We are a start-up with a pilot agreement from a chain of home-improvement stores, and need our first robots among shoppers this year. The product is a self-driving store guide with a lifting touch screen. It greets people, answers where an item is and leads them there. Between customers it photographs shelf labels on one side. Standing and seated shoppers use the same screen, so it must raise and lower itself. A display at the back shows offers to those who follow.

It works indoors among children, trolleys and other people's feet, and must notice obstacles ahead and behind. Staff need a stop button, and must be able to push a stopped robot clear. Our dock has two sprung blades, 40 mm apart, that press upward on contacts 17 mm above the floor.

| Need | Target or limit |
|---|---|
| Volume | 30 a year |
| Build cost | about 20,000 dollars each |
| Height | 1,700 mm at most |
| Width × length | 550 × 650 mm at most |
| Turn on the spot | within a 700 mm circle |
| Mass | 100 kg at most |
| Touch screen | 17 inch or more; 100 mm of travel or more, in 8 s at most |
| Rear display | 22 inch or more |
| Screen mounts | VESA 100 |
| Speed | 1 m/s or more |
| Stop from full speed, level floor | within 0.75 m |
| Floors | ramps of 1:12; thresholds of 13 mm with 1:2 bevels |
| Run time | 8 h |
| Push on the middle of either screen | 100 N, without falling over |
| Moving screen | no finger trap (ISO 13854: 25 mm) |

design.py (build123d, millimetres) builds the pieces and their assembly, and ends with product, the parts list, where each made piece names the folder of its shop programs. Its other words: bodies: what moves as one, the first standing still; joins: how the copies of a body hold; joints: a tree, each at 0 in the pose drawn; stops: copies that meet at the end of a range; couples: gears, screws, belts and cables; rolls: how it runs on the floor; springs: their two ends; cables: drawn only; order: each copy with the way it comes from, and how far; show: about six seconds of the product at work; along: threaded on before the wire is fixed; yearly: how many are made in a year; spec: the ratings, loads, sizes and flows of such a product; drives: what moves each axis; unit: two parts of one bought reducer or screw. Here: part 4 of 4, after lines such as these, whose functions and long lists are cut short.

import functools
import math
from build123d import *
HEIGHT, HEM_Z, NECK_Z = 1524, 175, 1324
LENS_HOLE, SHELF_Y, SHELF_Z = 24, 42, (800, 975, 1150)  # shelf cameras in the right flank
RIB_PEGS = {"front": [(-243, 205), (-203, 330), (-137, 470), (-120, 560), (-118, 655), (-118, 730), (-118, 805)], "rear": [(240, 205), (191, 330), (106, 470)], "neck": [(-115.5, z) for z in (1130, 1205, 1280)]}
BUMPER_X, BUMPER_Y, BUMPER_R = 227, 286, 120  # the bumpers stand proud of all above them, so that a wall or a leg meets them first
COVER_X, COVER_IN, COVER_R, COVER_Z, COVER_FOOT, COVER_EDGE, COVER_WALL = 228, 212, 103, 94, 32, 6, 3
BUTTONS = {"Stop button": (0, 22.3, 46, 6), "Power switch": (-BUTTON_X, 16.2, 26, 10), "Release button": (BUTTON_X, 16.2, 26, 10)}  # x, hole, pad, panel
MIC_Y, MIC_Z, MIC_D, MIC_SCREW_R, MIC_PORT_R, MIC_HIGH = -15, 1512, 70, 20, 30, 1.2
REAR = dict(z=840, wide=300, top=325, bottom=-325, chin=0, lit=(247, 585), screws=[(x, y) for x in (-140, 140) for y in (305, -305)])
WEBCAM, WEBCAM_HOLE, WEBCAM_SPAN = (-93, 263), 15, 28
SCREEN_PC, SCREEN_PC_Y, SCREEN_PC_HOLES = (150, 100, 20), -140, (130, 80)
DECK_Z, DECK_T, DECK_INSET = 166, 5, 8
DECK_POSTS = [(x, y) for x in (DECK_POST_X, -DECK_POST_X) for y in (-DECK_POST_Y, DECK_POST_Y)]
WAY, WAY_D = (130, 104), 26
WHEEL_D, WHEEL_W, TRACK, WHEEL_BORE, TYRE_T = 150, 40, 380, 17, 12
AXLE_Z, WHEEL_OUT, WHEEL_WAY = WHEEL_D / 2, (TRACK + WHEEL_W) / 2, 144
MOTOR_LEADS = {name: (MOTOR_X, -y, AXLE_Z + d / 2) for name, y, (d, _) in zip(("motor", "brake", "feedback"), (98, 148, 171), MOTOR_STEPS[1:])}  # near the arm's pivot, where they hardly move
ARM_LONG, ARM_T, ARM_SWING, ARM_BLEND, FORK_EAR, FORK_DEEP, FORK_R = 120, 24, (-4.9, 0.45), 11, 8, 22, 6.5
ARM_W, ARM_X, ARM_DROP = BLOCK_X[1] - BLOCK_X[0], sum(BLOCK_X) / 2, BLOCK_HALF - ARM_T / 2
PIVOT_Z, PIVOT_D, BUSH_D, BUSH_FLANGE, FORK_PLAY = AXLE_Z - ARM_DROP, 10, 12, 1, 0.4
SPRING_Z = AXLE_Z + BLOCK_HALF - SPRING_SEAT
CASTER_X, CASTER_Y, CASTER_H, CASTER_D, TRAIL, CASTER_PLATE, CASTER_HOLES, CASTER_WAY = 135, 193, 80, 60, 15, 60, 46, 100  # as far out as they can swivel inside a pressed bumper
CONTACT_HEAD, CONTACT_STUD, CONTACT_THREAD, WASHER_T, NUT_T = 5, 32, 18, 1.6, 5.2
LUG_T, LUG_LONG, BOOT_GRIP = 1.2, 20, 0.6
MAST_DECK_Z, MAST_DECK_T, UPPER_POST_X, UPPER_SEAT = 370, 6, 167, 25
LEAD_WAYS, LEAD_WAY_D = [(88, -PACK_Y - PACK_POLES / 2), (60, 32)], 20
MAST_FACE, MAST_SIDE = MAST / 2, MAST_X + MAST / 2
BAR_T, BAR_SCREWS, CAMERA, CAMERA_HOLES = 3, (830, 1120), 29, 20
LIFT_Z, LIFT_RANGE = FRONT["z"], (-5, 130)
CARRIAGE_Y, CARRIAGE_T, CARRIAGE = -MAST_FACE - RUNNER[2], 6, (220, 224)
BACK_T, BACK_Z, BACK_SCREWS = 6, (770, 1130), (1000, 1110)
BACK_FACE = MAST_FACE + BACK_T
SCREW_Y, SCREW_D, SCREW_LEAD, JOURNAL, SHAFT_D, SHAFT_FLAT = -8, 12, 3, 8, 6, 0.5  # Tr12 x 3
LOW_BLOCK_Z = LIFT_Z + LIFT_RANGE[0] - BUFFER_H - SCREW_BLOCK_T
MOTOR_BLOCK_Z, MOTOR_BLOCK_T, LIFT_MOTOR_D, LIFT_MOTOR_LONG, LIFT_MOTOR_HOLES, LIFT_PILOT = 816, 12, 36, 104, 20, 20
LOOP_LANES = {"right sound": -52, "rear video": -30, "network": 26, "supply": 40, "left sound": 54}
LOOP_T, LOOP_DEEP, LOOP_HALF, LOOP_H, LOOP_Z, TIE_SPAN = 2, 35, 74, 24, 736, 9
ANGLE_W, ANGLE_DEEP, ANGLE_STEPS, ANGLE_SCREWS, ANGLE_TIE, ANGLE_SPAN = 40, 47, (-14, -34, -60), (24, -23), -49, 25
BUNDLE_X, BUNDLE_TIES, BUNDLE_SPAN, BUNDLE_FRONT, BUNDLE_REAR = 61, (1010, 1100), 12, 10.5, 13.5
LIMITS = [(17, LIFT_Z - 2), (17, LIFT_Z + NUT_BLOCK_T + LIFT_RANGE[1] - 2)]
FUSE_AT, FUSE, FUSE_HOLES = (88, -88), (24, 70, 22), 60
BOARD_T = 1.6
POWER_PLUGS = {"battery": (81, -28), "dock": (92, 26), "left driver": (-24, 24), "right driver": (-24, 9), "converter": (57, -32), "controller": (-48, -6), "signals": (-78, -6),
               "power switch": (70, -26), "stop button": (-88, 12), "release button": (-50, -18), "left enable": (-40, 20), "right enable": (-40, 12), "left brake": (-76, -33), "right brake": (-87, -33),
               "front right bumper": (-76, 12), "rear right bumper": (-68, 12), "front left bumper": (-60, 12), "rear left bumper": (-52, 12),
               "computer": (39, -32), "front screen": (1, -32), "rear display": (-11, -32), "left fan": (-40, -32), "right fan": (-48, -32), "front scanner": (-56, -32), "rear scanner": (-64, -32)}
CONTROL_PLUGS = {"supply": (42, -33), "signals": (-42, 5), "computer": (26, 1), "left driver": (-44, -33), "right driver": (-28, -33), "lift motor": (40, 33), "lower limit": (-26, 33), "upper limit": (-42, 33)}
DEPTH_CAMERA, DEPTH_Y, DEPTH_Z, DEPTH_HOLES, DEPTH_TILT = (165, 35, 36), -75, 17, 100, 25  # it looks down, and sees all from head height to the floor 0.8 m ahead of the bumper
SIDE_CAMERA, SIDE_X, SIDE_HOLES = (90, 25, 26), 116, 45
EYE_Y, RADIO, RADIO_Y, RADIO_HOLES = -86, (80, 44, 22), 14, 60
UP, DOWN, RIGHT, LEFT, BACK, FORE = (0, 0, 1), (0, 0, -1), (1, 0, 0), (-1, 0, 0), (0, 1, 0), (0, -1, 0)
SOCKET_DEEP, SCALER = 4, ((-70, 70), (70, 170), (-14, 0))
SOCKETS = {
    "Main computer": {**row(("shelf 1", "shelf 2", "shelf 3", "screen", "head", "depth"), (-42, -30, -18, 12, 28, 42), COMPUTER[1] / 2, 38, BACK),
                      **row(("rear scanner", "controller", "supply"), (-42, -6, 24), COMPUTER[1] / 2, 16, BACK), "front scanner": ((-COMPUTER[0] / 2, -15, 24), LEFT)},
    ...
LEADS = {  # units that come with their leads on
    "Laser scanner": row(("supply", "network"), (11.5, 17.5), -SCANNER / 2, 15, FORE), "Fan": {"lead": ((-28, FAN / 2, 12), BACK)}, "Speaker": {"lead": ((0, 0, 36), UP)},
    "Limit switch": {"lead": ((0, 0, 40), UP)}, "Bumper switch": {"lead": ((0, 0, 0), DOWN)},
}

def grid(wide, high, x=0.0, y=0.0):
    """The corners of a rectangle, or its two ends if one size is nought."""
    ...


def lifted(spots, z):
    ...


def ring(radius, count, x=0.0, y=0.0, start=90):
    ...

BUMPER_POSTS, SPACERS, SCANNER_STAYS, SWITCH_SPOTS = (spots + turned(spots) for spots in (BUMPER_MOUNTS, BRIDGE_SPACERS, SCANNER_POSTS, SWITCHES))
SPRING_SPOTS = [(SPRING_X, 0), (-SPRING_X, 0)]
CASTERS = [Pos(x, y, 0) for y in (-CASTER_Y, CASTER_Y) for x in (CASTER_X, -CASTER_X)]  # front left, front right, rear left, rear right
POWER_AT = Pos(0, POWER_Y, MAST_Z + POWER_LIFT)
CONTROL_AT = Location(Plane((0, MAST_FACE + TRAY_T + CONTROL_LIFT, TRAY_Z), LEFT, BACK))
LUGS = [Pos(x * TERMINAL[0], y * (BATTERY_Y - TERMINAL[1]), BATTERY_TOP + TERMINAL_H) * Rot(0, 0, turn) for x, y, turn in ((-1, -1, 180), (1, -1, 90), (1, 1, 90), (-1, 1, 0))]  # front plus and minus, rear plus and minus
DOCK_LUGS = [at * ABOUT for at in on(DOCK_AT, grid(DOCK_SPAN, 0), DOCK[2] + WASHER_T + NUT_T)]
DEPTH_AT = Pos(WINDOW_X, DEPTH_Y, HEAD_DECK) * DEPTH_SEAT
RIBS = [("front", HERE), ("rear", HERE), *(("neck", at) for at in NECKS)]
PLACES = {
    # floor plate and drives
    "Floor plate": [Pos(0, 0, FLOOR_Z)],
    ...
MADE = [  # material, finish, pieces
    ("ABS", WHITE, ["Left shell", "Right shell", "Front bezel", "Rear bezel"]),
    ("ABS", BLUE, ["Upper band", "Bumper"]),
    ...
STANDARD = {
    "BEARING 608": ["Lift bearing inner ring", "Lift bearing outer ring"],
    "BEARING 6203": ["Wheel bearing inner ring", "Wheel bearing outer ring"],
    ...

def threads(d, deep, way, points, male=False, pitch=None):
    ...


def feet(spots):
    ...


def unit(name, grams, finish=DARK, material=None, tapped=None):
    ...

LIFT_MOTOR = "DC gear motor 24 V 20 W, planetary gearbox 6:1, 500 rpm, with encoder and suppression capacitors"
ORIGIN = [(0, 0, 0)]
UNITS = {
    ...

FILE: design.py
    "Lift motor": unit(LIFT_MOTOR, 380, "steel", tapped=threads(3, 7, DOWN, lifted(grid(LIFT_MOTOR_HOLES, LIFT_MOTOR_HOLES), 0))),
    "Lift motor shaft": unit(LIFT_MOTOR, 12, "steel"),
    "Buffer": unit("rubber buffer 12 x 15, stud M4", 4, "black rubber", None, threads(4, 8, DOWN, ORIGIN, True)),
    "Limit switch": unit("inductive proximity switch M8, 24 V, NPN, range 2 mm on all metals", 15, "nickel", tapped=threads(8, 32, UP, ORIGIN, True, 1)),
    "Front display": unit("open-frame touch display 19.5 inch, 12 V 18 W", 2700, "#cdeef5 plastic"),
    "Rear display": unit("open-frame display 25 inch 21:9, 12 V 22 W", 3000, "#cdeef5 plastic"),
    "Screen computer": unit("fanless computer 12 V 10 W with two video outputs, a 12 V outlet and audio amplifier", 380, "dark grey paint", tapped=feet(grid(*SCREEN_PC_HOLES))),
    "Bezel camera": unit("USB board camera with lens, 5 V 1 W", 10),
    "Depth camera": unit("USB depth camera, field 87 x 58 degrees, 5 V 2.5 W", 220, tapped=feet(grid(DEPTH_HOLES, 0))),
    "Side camera": unit("short USB depth camera, 5 V 2 W", 75, tapped=feet(grid(SIDE_HOLES, 0))),
    "Face camera": unit("USB colour camera with wide lens, 5 V 1 W", 45, tapped=feet(grid(CAMERA_HOLES, 0))),
    "Radio": unit("USB-C wireless LAN and LTE radio with two antennas and a four-port hub, 5 V 3 W", 120, tapped=feet(grid(RADIO_HOLES, 0))),
    "Microphone array": unit("USB array of four microphones, 5 V 0.5 W", 14, "green plastic"),
    "Stop button": unit("emergency stop button 22 mm, mushroom 40, two opening contacts, 24 V 3 A", 55, "#c0281e plastic", tapped=threads(22, 22, DOWN, ORIGIN, True, 1)),
    "Stop button nut": unit("panel nut M22x1", 4, tapped=threads(22, 5, UP, ORIGIN, pitch=1)),
    "Power switch": unit("latching push switch 16 mm, 24 V 3 A", 18, "stainless steel", tapped=threads(16, 20, DOWN, ORIGIN, True, 1)),
    "Release button": unit("momentary push button 16 mm, one opening and one closing contact, 24 V 3 A", 18, "stainless steel", tapped=threads(16, 20, DOWN, ORIGIN, True, 1)),
    **{name: unit("panel nut M16x1", 3, "nickel", tapped=threads(16, 3, UP, ORIGIN, pitch=1)) for name in ("Power switch nut", "Release button nut")},
}
PIECES = {name: {"folder": name.lower().replace(" ", "_"), "material": material, "finish": finish} for material, finish, names in MADE for name in names}
PIECES |= {name: {"bought": size} for size, names in STANDARD.items() for name in names} | UNITS
for dark in ("Bezel screw, nylon patch", "Bumper screw, nylon patch", "Switch cam screw, nylon patch", "Bridge screw, thread lock", "Guard screw, thread lock", "Wheel cover screw, nylon patch"):
    PIECES[dark]["finish"] = "blackened steel"
PIECES["Dock contact"]["threads"] = threads(6, CONTACT_THREAD, DOWN, [(0, 0, CONTACT_STUD)], True)


def every(*names):
    return [f"{name}-{k + 1}" for name in names for k in range(len(PLACES[name]))]


def share(k, parts, *names):
    """The k-th of equal shares of these pieces' copies."""
    return [copy for name in names for size in [len(PLACES[name]) // parts] for copy in every(name)[k * size:(k + 1) * size]]


def pairs(a, b, kind):
    """Each copy in a joined to its share of b."""
    return [[copy, b[k * len(b) // len(a)], kind] for k, copy in enumerate(a)]


def put(copies, way=None, travel=None):
    copies = [copies] if isinstance(copies, str) else copies
    return [{"put": copies, **({"from": list(way), "travel": travel} if way else {})}]


def axial(copies, travel=30, sign=1):
    """Screws, nuts and posts go in along their own z: one step for each way."""
    ways = {}
    for copy in every(copies) if isinstance(copies, str) else copies:
        name, _, k = copy.rpartition("-")
        ways.setdefault(tuple(sign * round(v) for v in PLACES[name][int(k) - 1].z_axis.direction), []).append(copy)
    return [step for way, same in ways.items() for step in put(same, way, travel)]


def group(name, way, travel, *steps):
    """Builds these steps aside, and puts the group in."""
    return [{"group": name, "steps": [step for some in steps for step in some]}, *put("@" + name, way, travel)]


def bearing(kind, k):
    return [f"{kind} bearing inner ring-{k}", f"{kind} bearing outer ring-{k}"]


def caster(k):
    return share(k, 4, "Caster plate", "Caster fork", "Caster wheel")


def drive_steps(k, side):
    n, out, inward, keys_up = k + 1, (RIGHT, LEFT)[k], (LEFT, RIGHT)[k], (UP, DOWN)[k]
    axle = group(f"{side} axle", inward, 130, put(f"Axle-{n}"), put(bearing("Wheel", 2 * k + 1), inward, 90), put(bearing("Wheel", 2 * k + 2), out, 80))
    pivot = group(f"{side} pivot", FORE, 50, put(f"Pivot block-{n}"), put(share(k, 2, "Dowel"), DOWN, 20), axial(share(k, 2, "Pivot bush"), 40))
    return group(f"{side} drive", UP, 180, put(f"{side.capitalize()} swing arm-1"), pivot, put(f"Pivot pin-{n}", inward, 90), put(share(k, 2, "Pivot clip"), FORE, 40), axle, put(share(k, 2, "Key"), keys_up, 60),
                 put(share(k, 2, "Drive gearmotor", "Drive gearmotor output"), inward, 80), axial(share(k, 2, "Gearbox screw, thread lock"), 90), put(share(k, 2, "Drive wheel", "Drive tyre"), out, 70),
                 put(f"Wheel washer-{n}", out, 20), axial(share(k, 2, "Wheel screw, thread lock")))


def caster_steps(k, end):
    return group(f"{end} casters", UP, 180, put(f"Caster bridge-{k + 1}"), axial(share(k, 2, "Scanner post")), axial(share(k, 2, "Scanner post screw, thread lock"), 90), axial(share(k, 2, "Bumper switch"), 40, -1),
                 axial(share(k, 2, "Switch nut")), put(caster(2 * k), DOWN, 30), put(caster(2 * k + 1), DOWN, 30), axial(share(k, 2, "Caster screw, thread lock"), 90))


def bumper_steps(k, end):
    return group(f"{end} bumper", UP, 150, put(f"Bumper-{k + 1}"), axial(share(k, 2, "Switch cam screw, nylon patch")), axial(share(k, 2, "Switch cam"), 80))


def battery_steps(k, end):
    """A battery gets its plug lead on the bench, one terminal at a time, so no tool meets a live part in the robot. In service it slides out over its stop."""
    poles = [step for n in (2 * k + 1, 2 * k + 2) for name in ("Battery lug", "Terminal bolt", "Terminal boot") for step in put(f"{name}-{n}", UP, 30)]
    return group(f"{end} battery", UP, 220, put(f"Battery-{k + 1}"), poles)


def screen_steps(k, end):
    way, name = (FORE, BACK)[k], end.capitalize()
    own = [axial("Webcam standoff", 40, -1), put("Screen computer-1", way, 60), axial("Screen computer screw")] if k == 0 else []
    return (group(f"{end} bracket", way, 120, put(f"Screen bracket-{k + 1}"), axial(share(k, 2, "Bracket nut"), 90)) + axial(f"{name} bracket screw, thread lock", 100)
            + group(f"{end} pan", way, 170, put(f"{name} pan-1"), axial(share(k, 2, "Display standoff"), 40, -1), put(share(k, 2, "Bezel post"), way, 60), axial(share(k, 2, "Bezel post screw, thread lock")), *own)
            + axial(share(k, 2, "VESA screw"), 60) + axial(share(k, 2, "Screen grommet"), 60) + put(f"{name} display-1", way, 60) + axial(share(k, 2, "Display screw"))
            + (put("Bezel camera-1", way, 40) + axial("Bezel camera screw") if k == 0 else []) + put(f"{name} bezel-1", way, 30) + axial(share(k, 2, "Bezel screw, nylon patch")))


def baffle_steps(k, kind):
    return group(f"{kind.lower()}s", FORE, 160, put(f"Baffle-{k + 1}"), put(every(kind), BACK, 130), axial(f"{kind} screw", 50), axial(f"{kind} nut", 130))


def ribs(k):
    """Of the left half or the right one."""
    return share(k, 2, "Front seam rib", "Rear seam rib", "Neck seam rib")


def pegged(k):
    """Each peg with the left or the right rib that it passes."""
    return list(zip(every("Seam peg"), (rib for rib, (name, _) in zip(ribs(k), RIBS) for _ in RIB_PEGS[name])))


def shell_steps():
    """The left ribs get their pegs on the bench. Each pair is glued in while it is snapped together and the halves lie in a cradle, so that they meet flush."""
    left = [group(f"rib {n}", LEFT, 30, put(rib), put([peg for peg, own in pegged(0) if own == rib], LEFT, 25)) for n, rib in enumerate(ribs(0), 1)]
    return group("left half", RIGHT, 240, put("Left shell-1"), *left) + group("right half", LEFT, 240, put("Right shell-1"), put(ribs(1), RIGHT, 30))


FLOOR_SCREWS = every("Floor screw, thread lock")
ORDER = [
    *put("Floor plate-1"), *drive_steps(0, "left"), *drive_steps(1, "right"), *axial("Pivot screw, thread lock", 50),
    *put(every("Deck post"), UP, 150), *put(every("Wheel guard"), UP, 150), *axial("Guard screw, thread lock", 200), *axial(FLOOR_SCREWS[:len(DECK_POSTS)], 50),
    *put(every("Bridge spacer", "Bumper post"), UP, 150), *axial(FLOOR_SCREWS[len(DECK_POSTS):], 50),
    *group("dock", UP, 160, put("Dock block-1"), axial("Dock contact", 40, -1), axial("Contact washer"), axial("Contact nut"), axial("Dock lug"), axial("Dock lug nut")), *axial("Dock screw, nylon patch", 150),
    *caster_steps(0, "front"), *caster_steps(1, "rear"), *axial("Bridge screw, thread lock", 100), *axial("Rubber mount", 100),
    *bumper_steps(0, "front"), *bumper_steps(1, "rear"), *axial("Bumper screw, nylon patch", 80), *axial("Drive spring", 90),
    *group("battery deck", UP, 90, put("Battery deck-1"), axial("Deck grommet"), axial("Bump stop screw, thread lock"), put(every("Bump stop", "Laser scanner"), DOWN, 30), axial("Bump stop nut"), axial("Arm buffer"), axial("Scanner screw"),
           put(every("Upper post"), UP, 30), axial("Upper post screw, thread lock", 80),
           axial("Clamp rod"), axial("Clamp rod nut", 220)),
    *axial("Deck screw, thread lock", 220), *put("Upper band-1", UP, 250), *axial("Band screw, nylon patch", 220), *axial("Hem stop", 220), *axial("Hem stop screw, nylon patch", 220),
    *put(every("Battery stop", "Wheel driver"), UP, 220), *axial("Battery stop screw", 220), *axial("Driver screw", 220),
    *battery_steps(0, "front"), *battery_steps(1, "rear"), *axial("Battery clamp", 40), *axial("Clamp nut", 40),
    *group("mast", UP, 40, put("Mast deck-1"), axial("Mast deck grommet"), axial("Lead grommet"), axial("Power board standoff", 30, -1), axial("Battery socket", 30, -1), axial("Battery socket screw"),
           put(every("Mast post"), UP, 30), axial("Mast foot screw, thread lock"), put(every("Slot nut M5", "Slot nut M4"), UP, 1000),
           put("Gusset-1", RIGHT, 80), put("Gusset-2", LEFT, 80), axial("Gusset screw", 80), axial("Gusset foot screw", 1000), put("Main computer-1", FORE, 140), axial("Computer screw")),
    *axial("Mast deck screw, thread lock", 1000), *put("Main fuse-1", UP, 1000), *axial("Fuse screw", 1000), *put("Power board-1", UP, 1000), *axial("Power board screw", 1000),
    *group("board tray", BACK, 300, put("Board tray-1"), axial("Controller standoff", 30, -1), put("Converter-1", FORE, 30), axial("Converter screw"), put("Controller board-1", BACK, 30), axial("Controller screw")),
    *axial("Tray screw", 260), *put(every("Profile rail"), FORE, 260), *axial("Rail screw", 260), *put(share(0, 1, "Rail block"), UP, 600),
    *group("lift drive", BACK, 320, put("Back plate-1"),
           group("fixed end", FORE, 30, put("Screw block-1"), put(bearing("Lift", 1), DOWN, 30), put("Bearing retainer-1", DOWN, 30), axial(share(0, 2, "Retainer screw, thread lock")), axial(["Buffer-1"])), axial(share(1, 3, "Lift block screw")),
           group("lead screw", UP, 300, put(["Lead screw-1", "Lead nut-1"]), put("Nut block-1", UP, 200), axial("Lead nut screw, nylon patch", 80)),
           put("Spacer ring-1", DOWN, 130), put("Lock nut, thread lock-1", DOWN, 130), put("Coupling-1", DOWN, 130),
           group("floating end", UP, 100, put("Screw block-2"), put(bearing("Lift", 2), DOWN, 30), put("Bearing retainer-2", DOWN, 30), axial(share(1, 2, "Retainer screw, thread lock")), axial(["Buffer-2"])), axial(share(2, 3, "Lift block screw")),
           group("lift motor", DOWN, 100, put("Motor block-1"), put(["Lift motor-1", "Lift motor shaft-1"], DOWN, 50), axial("Lift motor screw, thread lock", 40)), axial(share(0, 3, "Lift block screw")),
           axial("Coupling screw, thread lock", 50), axial("Limit switch", 40), axial("Limit switch nut", 50), axial("Seam post"), axial("Seam post screw, thread lock", 80)),
    *axial("Back plate screw", 260), *put("Carriage plate-1", FORE, 230), *axial("Carriage screw", 230), *axial("Nut block screw", 230),
    *put("Loop bracket-1", FORE, 230), *axial("Loop bracket screw", 230), *put("Tie angle-1", FORE, 230), *axial("Tie angle screw", 230),
    {"put": every("Cable tie", "Carriage tie", "Bundle tie"), "in_place": "tied"},
    *baffle_steps(0, "Fan"), *baffle_steps(1, "Speaker"), *axial("Baffle screw", 130),
    *group("shelf cameras", LEFT, 130, put("Camera bar-1"), axial("Shelf camera"), axial("Shelf camera screw")), *axial("Camera bar screw", 130),
    *axial("Long cover post", 130), *axial("Short cover post", 130),
    *group("head sensors", UP, 30, put("Head plate-1"), axial("Head grommet"), put(every("Face camera", "Side camera", "Radio"), UP, 30), axial("Head unit screw"),
           group("depth camera", UP, 60, put("Depth camera-1"), put(every("Depth camera bracket"), DOWN, 40), put(every("Depth camera screw"), tuple(-DEPTH_AT.z_axis.direction), 40)), axial("Depth camera bracket screw", 60)),
    *axial("Head plate screw", 140),
    *screen_steps(1, "rear"), *screen_steps(0, "front"),
    *group("hood", UP, 170, put("Head hood-1"), axial("Hood insert", 60), axial("Head window", 30, -1), axial("Side window", 30, -1), put("Microphone array-1", DOWN, 200), axial("Microphone screw", 210),
           axial(every(*BUTTONS), 60), axial(every(*(f"{name} nut" for name in BUTTONS)), 50)),
    *({"put": share(k, 2, "Hood screw, nylon patch"), "path": [[0, 0, -55], [side * 120, 0, 0]]} for k, side in enumerate((-1, 1))),
    *shell_steps(), *axial("Shell screw, nylon patch", 110),
    *put("Wheel cover-1", RIGHT, 50), *put("Wheel cover-2", LEFT, 50), *axial("Wheel cover screw, nylon patch", 60),
]

SIDES, CORNERS = ("left", "right"), ("front left", "front right", "rear left", "rear right")
BODIES = {"chassis": ["Floor plate-1"]}
JOINTS, STOPS, SPRINGS = [], [], []
for k, side in enumerate(SIDES):
    s, arm, beam = 1 - 2 * k, f"{side} swing arm", f"{side.capitalize()} swing arm-1"
    BODIES[arm] = [beam] + share(k, 2, "Drive gearmotor", "Gearbox screw, thread lock", "Wheel bearing outer ring", "Pivot pin", "Pivot clip")
    BODIES[f"{side} wheel"] = share(k, 2, "Axle", "Drive gearmotor output", "Drive wheel", "Drive tyre", "Wheel bearing inner ring", "Key", "Wheel washer", "Wheel screw, thread lock")
    JOINTS += [{"name": arm, "type": "hinge", "on": "chassis", "moves": arm, "at": [s * ARM_X, -ARM_LONG, PIVOT_Z], "axis": RIGHT, "range": ARM_SWING, "holds_by": "load"},
               {"name": f"{side} wheel", "type": "hinge", "on": arm, "moves": f"{side} wheel", "at": [s * TRACK / 2, 0, AXLE_Z], "axis": RIGHT}]
    STOPS += [{"joint": arm, "at": ARM_SWING[0], "between": [beam, "Floor plate-1"]}, {"joint": arm, "at": ARM_SWING[1], "between": [beam, f"Arm buffer-{k + 1}"]}]
    SPRINGS += [{"copy": f"Drive spring-{k + 1}", "from": [arm, [*SPRING_SPOTS[k], SPRING_Z]], "to": ["chassis", [*SPRING_SPOTS[k], DECK_Z]]}]
for k, corner in enumerate(CORNERS):
    x, y, _ = CASTERS[k].position
    BODIES[f"{corner} fork"], BODIES[f"{corner} caster"] = [f"Caster fork-{k + 1}"], [f"Caster wheel-{k + 1}"]
    JOINTS += [{"name": f"{corner} swivel", "type": "hinge", "on": "chassis", "moves": f"{corner} fork", "at": [x, y, CASTER_H - 6], "axis": UP},
               {"name": f"{corner} caster", "type": "hinge", "on": f"{corner} fork", "moves": f"{corner} caster", "at": [x, y + TRAIL, CASTER_D / 2], "axis": RIGHT}]
BODIES["screen"] = (every("Rail block", "Carriage plate", "Carriage screw", "Lead nut", "Nut block", "Lead nut screw, nylon patch", "Nut block screw", "Front bracket screw, thread lock", "Front pan", "Webcam standoff", "Screen computer",
                          "Screen computer screw", "Front display", "Bezel camera", "Bezel camera screw", "Front bezel", "Tie angle", "Tie angle screw", "Carriage tie")
                    + share(0, 2, "Screen bracket", "Bracket nut", "VESA screw", "Screen grommet", "Display standoff", "Bezel post", "Bezel post screw, thread lock", "Display screw", "Bezel screw, nylon patch"))
BODIES["lift screw"] = every("Lead screw", "Lift bearing inner ring", "Spacer ring", "Lock nut, thread lock", "Coupling", "Coupling screw, thread lock", "Lift motor shaft")
JOINTS += [{"name": "screen lift", "type": "slide", "on": "chassis", "moves": "screen", "at": [0, CARRIAGE_Y, LIFT_Z], "axis": UP, "range": LIFT_RANGE},
           {"name": "lift screw", "type": "hinge", "on": "chassis", "moves": "lift screw", "at": [0, SCREW_Y, LOW_BLOCK_Z], "axis": UP}]
STOPS += [{"joint": "screen lift", "at": end, "between": ["Nut block-1", buffer]} for end, buffer in zip(LIFT_RANGE, every("Buffer"))]


# ================================================================ cables
# Rails
#   battery   two 12 V 50 Ah blocks in series, 24 V, each on a touch-safe plug, main fuse 30 A; the dock charges them at 5 A through a 7.5 A fuse and two diodes
#   standby   24 V, fuse 2 A: the power switch and the release button
#   switched  24 V behind the main relay K1 (30 A), which the power switch closes on any battery over 21.6 V, and a comparator opens under that
#   drives    24 V, 10 A rated and 20 A peak, fuse 20 A, behind K2 (30 A), which closes once a resistor has charged the drivers. K7 switches that resistor, and a resettable fuse guards it
#   safe      24 V, fuse 4 A, behind the force-guided stop relays K3 and K4 in series: the coils of K2 and K7, the brakes (0.4 A) and the lift (2.1 A at most)
#   control   24 V 0.3 A, fuse 2 A: the stop circuit and the controller, which makes 5 V and 3.3 V from it
#   12 V      converter, 12.5 A, fed through 10 A: at most 4.5 A for the computer and its USB units, 3 A front screen, 2 A rear display, 1 A fans and scanners (fuse 2 A)
#   5 V       USB, from the two computers: cameras, radio, microphones; the head's hub takes 1.7 A from the USB-C port
# The units' names give their highest draw. Over a shift the mean is 105 W (computers 28, displays 27, cameras and radio 11, scanners 8, fans 3, converter 7, wheels 10, brakes 6, relays and controller 5),
# and 80% of the batteries' 1200 Wh lasts 9 hours. On the dock all but the computer and the controller sleeps: they take 17 W, which leaves 4.3 A to charge with.
# Plugs: unlike supplies have unlike housings. Dock Mini-Fit 2, computer Micro-Fit 4, screens Micro-Fit 2, fans and scanners XH 2, power switch XA 2, limit switches XA 3, CAN XH 3.
# Each unit: its driver or input, and its cable
#   wheel motors            their wheel driver (10 A, 20 A peak); "motor", 3 x 1.5 mm2. The drivers hang on "supply" (2 x 2.5 mm2) and take their orders by "CAN"
#   wheel encoders, Hall    the same driver; "feedback"
#   safe torque off         one input of each driver from K3, one from K4; "enable"
#   brakes                  a switch on the safe rail, so they fall in at every stop; "brake". Their 4.8 N m at each wheel stops the robot without tipping it
#   stop button             one contact in the coil circuit of K3, one in that of K4; "stop button"
#   bumper switches         the left ones in series with K3's coil, the right ones with K4's, so that each bumper opens both; "bumper"
#   restart                 K3 and K4 hold themselves, and stay out after a stop until the controller arms each by its own reset, once staff have confirmed on the screen. No reset bridges a switch;
#                           the controller sees each contact, the release and the drivers' rail by "signals", 16 cores
#   release button          its opening contact stops the robot through both channels. Held for 2 s, its closing contact lifts the brakes from the battery, so that the robot can be pushed; "release button", 4 cores
#   power switch            in the coil circuit of K1; "power switch"
#   lift motor, encoder     the controller's bridge U6 (2.1 A) and a timer input; "lift motor"
#   limit switches          two inputs of the controller; "limit"
#   fans                    12 V, on while the robot is awake; "fan"
#   laser scanners          12 V, and Ethernet to the main computer; "scanner". Within 0.5 m of what they see the robot creeps at 0.1 m/s, and then stops within the bumper's travel on a level floor
# cameras, microphones    USB to the main computer, in the head through the radio's hub; the bezel camera to the screen computer
#   displays, speakers      the screen computer, which hangs on 12 V and Ethernet through the loop under the carriage; "touch" carries USB and 12 V to the front display
BEND, LANE_R, RISER_Y, HOOD_LOOP = 3.6, 7, -24, 1488
LOOP_Y, LOOP_END = (-MAST_FACE - LOOP_DEEP - 2.8, -105), 655
RED, BLACK, GREY, YELLOW, DATA = "#c0281e rubber", "black rubber", "grey rubber", "#e0b818 rubber", "#2458b8 rubber"


def to(x=None, y=None, z=None):
    return x, y, z


def run(d, corners, body="chassis"):
    """Points and directions along straight runs that are joined by bends. A coordinate that a corner leaves out stays as it was."""
    points = [Vector(*corners[0])]
    for corner in corners[1:]:
        points.append(Vector(*(old if new is None else new for old, new in zip(points[-1], corner))))
    ways = [(b - a).normalized() for a, b in zip(points, points[1:])]
    through = [(points[0], ways[0])]
    for p, a, b in zip(points[1:], ways, ways[1:]):
        back = BEND * d * math.tan(math.radians(a.get_angle(b)) / 2)
        through += [(p - a * back, a), (p + b * back, b)]
    return [[body, [round(v, 2) for v in p], [round(v, 4) for v in way]] for p, way in [*through, (points[-1], ways[-1])]]


def cable(d, finish, *corners, body="chassis"):
    return {"d": d, "finish": finish, "through": run(d, corners, body)}


def power(plug, z, dx=0.0, dy=0.0):
    """From a plug of the power board up to a height."""
    x, y, top = (POWER_AT * Pos(*POWER_PLUGS[plug], BOARD_T + 1)).position
    return [(x + dx, y + dy, top), (x + dx, y + dy, z)]


def control(plug, y):
    """From a plug of the controller toward the rear."""
    x, top, z = (CONTROL_AT * Pos(*CONTROL_PLUGS[plug], BOARD_T + 1)).position
    return [(x, top, z), (x, y, z)]

def socket(unit, name, out, k=0):
    """From a socket of a bought unit, so far straight out."""
    at, way = (SOCKETS | LEADS)[unit][name]
    return [tuple((PLACES[unit][k] * Pos(Vector(at) + Vector(way) * far)).position) for far in (-SOCKET_DEEP * (unit in SOCKETS), out)]


def into(points):
    return points[::-1]


def lane(side, end, k, z0, z1):
    """Up or down one of six lanes through the ways in a corner of the decks."""
    x, y = ring(LANE_R, 6, *WAY, start=0)[k]
    return [(side * x, end * y, z) for z in (z0, z1)]


def over_loop(d, finish, name, u, *fixed):
    """From the chassis down into a hanging loop, and up through the front bracket to the screen computer."""
    x, end = LOOP_LANES[name], socket("Screen computer", name, 25)
    moving = [(x, LOOP_Y[1], LOOP_END), to(z=760), (u, CARRIAGE_Y - CARRIAGE_T - ANGLE_DEEP - 2.8, 838), to(z=LIFT_Z), to(y=end[0][1] - 3), *into(end)]
    return {"d": d, "finish": finish, "through": run(d, [*fixed, to(x, LOOP_Y[0]), to(z=LOOP_Z - LOOP_H / 2)]) + run(d, moving, "screen")}


def into_rear(x, y, name):
    """Up through the rear bracket to the rear display."""
    end = socket("Rear display", name, 20)
    return [(x, y, 775), (x, y, REAR["z"]), (x, end[0][1] - 2, REAR["z"]), *into(end)]


def to_drive(d, finish, name, k, *fixed):
    """From the foot of a lane across to a gearmotor on its swing arm."""
    x, y, top = MOTOR_LEADS[name]
    through = run(d, [*fixed, to((1 - 2 * k) * x, y), to(z=top)])
    return {"d": d, "finish": finish, "through": through[:-3] + [[f"{SIDES[k]} swing arm", *point[1:]] for point in through[-3:]]}


def from_switch(x, y, z):
    """From a bumper switch inboard, clear of the casters, to a height between the motors."""
    k = min(range(len(SWITCH_SPOTS)), key=lambda k: math.dist(SWITCH_SPOTS[k], (x, y)))
    return [*socket("Bumper switch", "lead", 12, k), to(x), to(y=y), to(z=z)]


def from_lug(place, d, out):
    """From the barrel of a ring terminal, so far straight on."""
    return [tuple((place * Pos(0, LUG_LONG + far, d / 2 + 1.2)).position) for far in (-3, out)]


def bundle(off, upward):
    """Through the ties on the back plate, so far behind its rear face."""
    return [(BUNDLE_X, BACK_FACE + off, z) for z in ((BACK_Z[0] - 15, BACK_Z[1] + 15) if upward else (BACK_Z[1] + 15, BUNDLE_TIES[0] - 18))]


(PLUS_X, PLUS_Y), MINUS_WAY = LEAD_WAYS
PACK_DIP = MAST_DECK_Z - 17
CABLES = [
    # each battery's plug lead, 6 mm2
    cable(5, RED, *from_lug(LUGS[0], 5, 55), *into(socket("Battery socket", "battery plus", 39))),
    cable(5, BLACK, *from_lug(LUGS[1], 5, 112), to(y=-100), *into(socket("Battery socket", "battery minus", 21))),
    cable(5, RED, *from_lug(LUGS[2], 5, 112), to(y=100), *into(socket("Battery socket", "battery plus", 21, 1))),
    cable(5, BLACK, *from_lug(LUGS[3], 5, 55), *into(socket("Battery socket", "battery minus", 39, 1))),
    # from the sockets to the power board, 6 mm2, and dock, 1.5 mm2
    cable(5, BLACK, *socket("Battery socket", "harness minus", 26), *into(socket("Battery socket", "harness plus", 26, 1))),
    cable(5, RED, *socket("Battery socket", "harness plus", 12), (55, PLUS_Y, PACK_DIP), to(PLUS_X), *into(socket("Main fuse", "in", FUSE_AT[1] - PLUS_Y - 24))),
    cable(5, RED, *socket("Main fuse", "out", 20), (56, -20, 392), (61, 18, 431), *into(power("battery", 431, dy=3.6))),
    cable(5, BLACK, *socket("Battery socket", "harness minus", 48, 1), to(y=100), to(y=70, z=PACK_DIP), to(*MINUS_WAY), to(z=422), *into(power("battery", 422, dy=-3.6))),
    cable(3, RED, *from_lug(DOCK_LUGS[1], 3, 26), to(z=152), *lane(1, 1, 2, 152, 414), *into(power("dock", 414, dy=-2.75))),
    cable(3, BLACK, *from_lug(DOCK_LUGS[0], 3, 52), to(20), to(z=149), *lane(1, 1, 3, 149, 408), *into(power("dock", 408, dy=2.75))),
    # converter, controller and main computer
    cable(7, GREY, *power("converter", 470), *into(socket("Converter", "terminals", 38))),
    cable(5, GREY, *power("controller", 455), (-42, 72, 485), *into(control("supply", 72))),
    cable(6, DATA, *power("signals", 475), (42, 80, 490), *into(control("signals", 80))),
    cable(4.5, BLACK, *control("computer", 66), to(z=462), to(-6, 10, 434), *into(socket("Main computer", "controller", 29))),
    cable(4.5, RED, *power("computer", 423), to(y=20), (24, -12, 392), *into(socket("Main computer", "supply", 15))[1:]),
    # wheel drivers: supply, CAN and enable
    cable(7, RED, *power("left driver", 436), to(20, 100), *lane(1, 1, 4, 436, 305), *into(socket("Wheel driver", "supply", 94))),
    cable(7, RED, *power("right driver", 430), to(-60, 99), *lane(-1, 1, 4, 430, 305), *into(socket("Wheel driver", "supply", 94, 1))),
    cable(4, DATA, *control("left driver", 62), (100, 70, 475), *lane(1, 1, 5, 445, 280), *into(socket("Wheel driver", "CAN", 69))),
    cable(4, DATA, *control("right driver", 58), (10, 50, 488), to(-100), *lane(-1, 1, 5, 450, 280), *into(socket("Wheel driver", "CAN", 69, 1))),
    cable(3, YELLOW, *power("left enable", 428), to(-24, 128), to(40, 114), to(100, 110, 436), *lane(1, 1, 0, 430, 255), *into(socket("Wheel driver", "enable", 44))),
    cable(3, YELLOW, *power("right enable", 440), to(-90, 112), *lane(-1, 1, 0, 432, 255), *into(socket("Wheel driver", "enable", 44, 1))),
    # motor, feedback and brake
    *(to_drive(7, BLACK, "motor", k, *socket("Wheel driver", "motor", 34, k), *lane(1 - 2 * k, -1, 4, 245, 135)) for k in (0, 1)),
    *(to_drive(5, GREY, "feedback", k, *socket("Wheel driver", "feedback", 64, k), *lane(1 - 2 * k, -1, 5, 275, 120)) for k in (0, 1)),
    to_drive(3, BLACK, "brake", 0, *power("left brake", 418), to(-60, 38), to(46), to(64, -30), *lane(1, -1, 1, 418, 132)),
    to_drive(3, BLACK, "brake", 1, *power("right brake", 430), to(-124, 74), *lane(-1, -1, 1, 430, 132)),
    # scanner
    cable(3.5, RED, *power("front scanner", 412), to(-64, 24), to(y=-84), *lane(-1, -1, 3, 412, 150), *into(socket("Laser scanner", "supply", 45))),
    cable(4.5, DATA, socket("Main computer", "front scanner", 0)[0], *lane(-1, -1, 2, 400, 127), *into(socket("Laser scanner", "network", 48))),
    cable(3.5, RED, *power("rear scanner", 411), to(-94, 90), to(-104, 106), *lane(-1, 1, 2, 411, 153), *into(socket("Laser scanner", "supply", 42, 1))),
    cable(4.5, DATA, *socket("Main computer", "rear scanner", 50), (-46, 36, 424), (-92, 50, 440), *lane(-1, 1, 3, 440, 146), *into(socket("Laser scanner", "network", 30, 1))),
    # bumper
    cable(3, YELLOW, *from_switch(10, -150, 110), *lane(1, -1, 0, 110, 440), to(56, -50), to(y=30), to(-30, 48), to(y=96), *into(power("front left bumper", 440))),
    cable(3, YELLOW, *from_switch(-10, -150, 110), *lane(-1, -1, 0, 110, 422), to(y=70), *into(power("front right bumper", 422))),
    cable(3, YELLOW, *from_switch(5, 131, 138), *lane(1, 1, 1, 138, 415), to(81, 131), to(-36, 125), *into(power("rear left bumper", 415))),
    cable(3, YELLOW, *from_switch(-5, 130, 136), *lane(-1, 1, 1, 136, 418), to(-90, 128), *into(power("rear right bumper", 418))),
    # fan
    cable(2.5, BLACK, *power("left fan", 434), to(-47, 20), to(y=-63), *into(socket("Fan", "lead", 89, 1))),
    cable(2.5, BLACK, *power("right fan", 434), to(-52, 20), to(y=-60), *into(socket("Fan", "lead", 89))),
    # lift motor and limit
    cable(5, GREY, *control("lift motor", 62), to(z=672), to(0, SCREW_Y), to(z=MOTOR_BLOCK_Z - LIFT_MOTOR_LONG)),
    cable(3, BLACK, *control("lower limit", 60), to(z=700), (LIMITS[0][0], 70, 760), *into(socket("Limit switch", "lead", 14.5))),
    cable(3, BLACK, *control("upper limit", 60), to(z=920), (LIMITS[1][0], 70, 1000), *into(socket("Limit switch", "lead", 14.5, 1))),
    # the loop: 12 V, Ethernet, video to the rear display, and sound
    over_loop(5, RED, "supply", 5.5, *power("front screen", 622), to(46, 8, 665), to(z=772)),
    over_loop(4.5, DATA, "network", 0.5, *socket("Main computer", "screen", 17), (26, RISER_Y, 690), to(z=768)),
    over_loop(5, BLACK, "rear video", -4.6, *into(into_rear(-5, 80, "video")[1:]), to(z=735), to(-30, 10), to(z=772)),
    *(over_loop(3, GREY, name, side * 9.8, *socket("Speaker", "lead", 36, k), to(z=778)) for k, side, name in ((0, -1, "right sound"), (1, 1, "left sound"))),
    cable(5, RED, *power("rear display", 620), (5, 70, 700), *into_rear(5, 70, "supply")[1:]),
    # in the front screen
    cable(5, BLACK, *socket("Screen computer", "front video", 45), *into(socket("Front display", "video", 45)), body="screen"),
    cable(4, RED, *socket("Screen computer", "touch", 45), *into(socket("Front display", "supply", 45)), body="screen"),
    cable(3, BLACK, *socket("Screen computer", "camera", 45), (-86, -142, 920), to(z=LIFT_Z + WEBCAM[1]), to(y=-157), body="screen"),
    # shelf cameras
    cable(4, BLACK, *socket("Main computer", "shelf 1", 17), (-56, RISER_Y, 640), to(z=690), to(y=SHELF_Y), *into(socket("Shelf camera", "plug", 95.5))),
    cable(4, BLACK, *socket("Main computer", "shelf 2", 17), (-49, RISER_Y, 640), to(z=700), to(y=66), to(-123), to(z=860), *into(socket("Shelf camera", "plug", 40, 1))),
    cable(4, BLACK, *socket("Main computer", "shelf 3", 17), (-42, RISER_Y, 640), to(z=710), to(y=73), to(-118), to(z=1035), *into(socket("Shelf camera", "plug", 40, 2))),
    # head
    cable(5, BLACK, *socket("Main computer", "head", 19), (58, RISER_Y, 660), *bundle(-BACK_T - 2.7, True), (12, RISER_Y, 1280), (12, -42, 1335), *into(socket("Radio", "up", 34))),
    cable(4.5, BLACK, *socket("Main computer", "depth", 17), (64, RISER_Y - 4, 672), *bundle(-BACK_T - 7.9, True), (24, RISER_Y - 4, 1280), (24, -42, 1340), *into(socket("Depth camera", "plug", 28))),
    *(cable(3.5, BLACK, *socket("Radio", name, 18), *into(socket("Side camera", "plug", 18, k))) for k, name in enumerate(("left", "right"))),
    cable(3.5, BLACK, *socket("Radio", "face", 24), *into(socket("Face camera", "plug", 24))),
    # microphones, stop button, release button and power switch: their loops let the hood be lifted by 170, and the plugs be pulled
    cable(3, BLACK, *socket("Radio", "microphones", 32), to(105, -28), to(z=1470), to(0, MIC_Y), to(z=MIC_Z - 5)),
    cable(4.5, YELLOW, *socket("Stop button", "plug", 20), to(z=HOOD_LOOP), to(-6, -36), to(z=1335), (0, 28, 1270), *bundle(2.5, False), (76, 62, 915), (76, 76, 860), to(z=640), to(-88, 76, 600), to(z=486), *into(power("stop button", 446))),
    cable(4, GREY, *socket("Release button", "plug", 20), to(z=HOOD_LOOP), to(4, -54), to(z=1335), (-8, -24, 1300), (-8, 33, 1270), *bundle(7, False), (76, 72, 915), (72, 83, 860), to(z=620), to(-52, 84, 580), *into(power("release button", 532))),
    cable(3.5, GREY, *socket("Power switch", "plug", 20), to(z=HOOD_LOOP), to(-10, -50), to(z=1340), (-16, 37, 1275), *bundle(11, False), (85, 78, 925), (84, 56, 860), to(z=500), *into(power("power switch", 460))),
]


product = {
    "name": "(Fellow Robots NAVii) retail store assistant robot",
    "yearly": 30,
    "pieces": PIECES,
    "bodies": BODIES,
    "joins": (pairs(every("Wheel bearing inner ring"), every("Axle"), "press") + pairs(every("Pivot bush"), every("Pivot block"), "press")
              + pairs(every("Power board standoff"), every("Mast deck"), "press") + pairs(every("Controller standoff"), every("Board tray"), "press")
              + pairs(every("Display standoff"), every("Front pan", "Rear pan"), "press") + pairs(every("Webcam standoff"), every("Front pan"), "press")
              + pairs(every("Bracket nut"), every("Screen bracket"), "press") + pairs(every("Hood insert"), every("Head hood"), "press")
              + pairs(every("Dowel"), every("Pivot block"), "press") + pairs(every("Terminal boot"), every("Battery"), "press")
              + pairs(every("Cable tie"), every("Loop bracket"), "tie") + pairs(every("Carriage tie"), every("Tie angle"), "tie") + pairs(every("Bundle tie"), every("Back plate"), "tie")
              + pairs(every("Head window", "Side window"), every("Head hood"), "glue") + pairs(ribs(0) + ribs(1), every("Left shell", "Right shell"), "glue")
              + [[peg, rib, kind] for k, kind in enumerate(("glue", "snap")) for peg, rib in pegged(k)]),
    "joints": JOINTS,
    "stops": STOPS,
    "springs": SPRINGS,
    "couples": [{"follows": "lift screw", "drive": "screen lift", "ratio": -360 / SCREW_LEAD, "between": ["Lead screw-1", "Lead nut-1"], "unit": True}],
    # Wheels: 0.32 N m x 20 at 80%, and 3000 rpm / 20. Lift: 0.3 N m on a lead of 3 at 30% gives 190 N, and 500 rpm gives 25 mm/s; the screw locks itself.
    "drives": [*({"joint": f"{side} wheel", "by": share(k, 2, "Drive gearmotor", "Drive gearmotor output"), "rated": 5, "peak": 10, "speed": 900, "brake": True} for k, side in enumerate(SIDES)),
               {"joint": "screen lift", "by": ["Lift motor-1", "Lift motor shaft-1"], "rated": 150, "peak": 300, "speed": 25}],
    "rolls": {"along": FORE, "wheels": [[f"{side} wheel", f"Drive tyre-{k + 1}"] for k, side in enumerate(SIDES)] + [[f"{corner} caster", f"Caster wheel-{k + 1}"] for k, corner in enumerate(CORNERS)]},
    "cables": CABLES,
    "order": ORDER,
    "show": [{"move": {"roll": 600}, "seconds": 2}, {"move": {"screen lift": LIFT_RANGE[1]}, "seconds": 2}, {"move": {"screen lift": 0, "roll": 1200}, "seconds": 2.5}],
    "spec": {"size": [2 * COVER_X, 2 * BUMPER_Y, HEIGHT], "grams": 82000, "volts": 24, "watts": 120, "run_hours": 8,
             "mates": [["Screen bracket-1", "VESA 100"], ["Screen bracket-2", "VESA 100"]],
             "loads": [{"on": "Front bezel-1", "newtons": 100, "way": BACK}]},  # a shopper leans on the screen
}
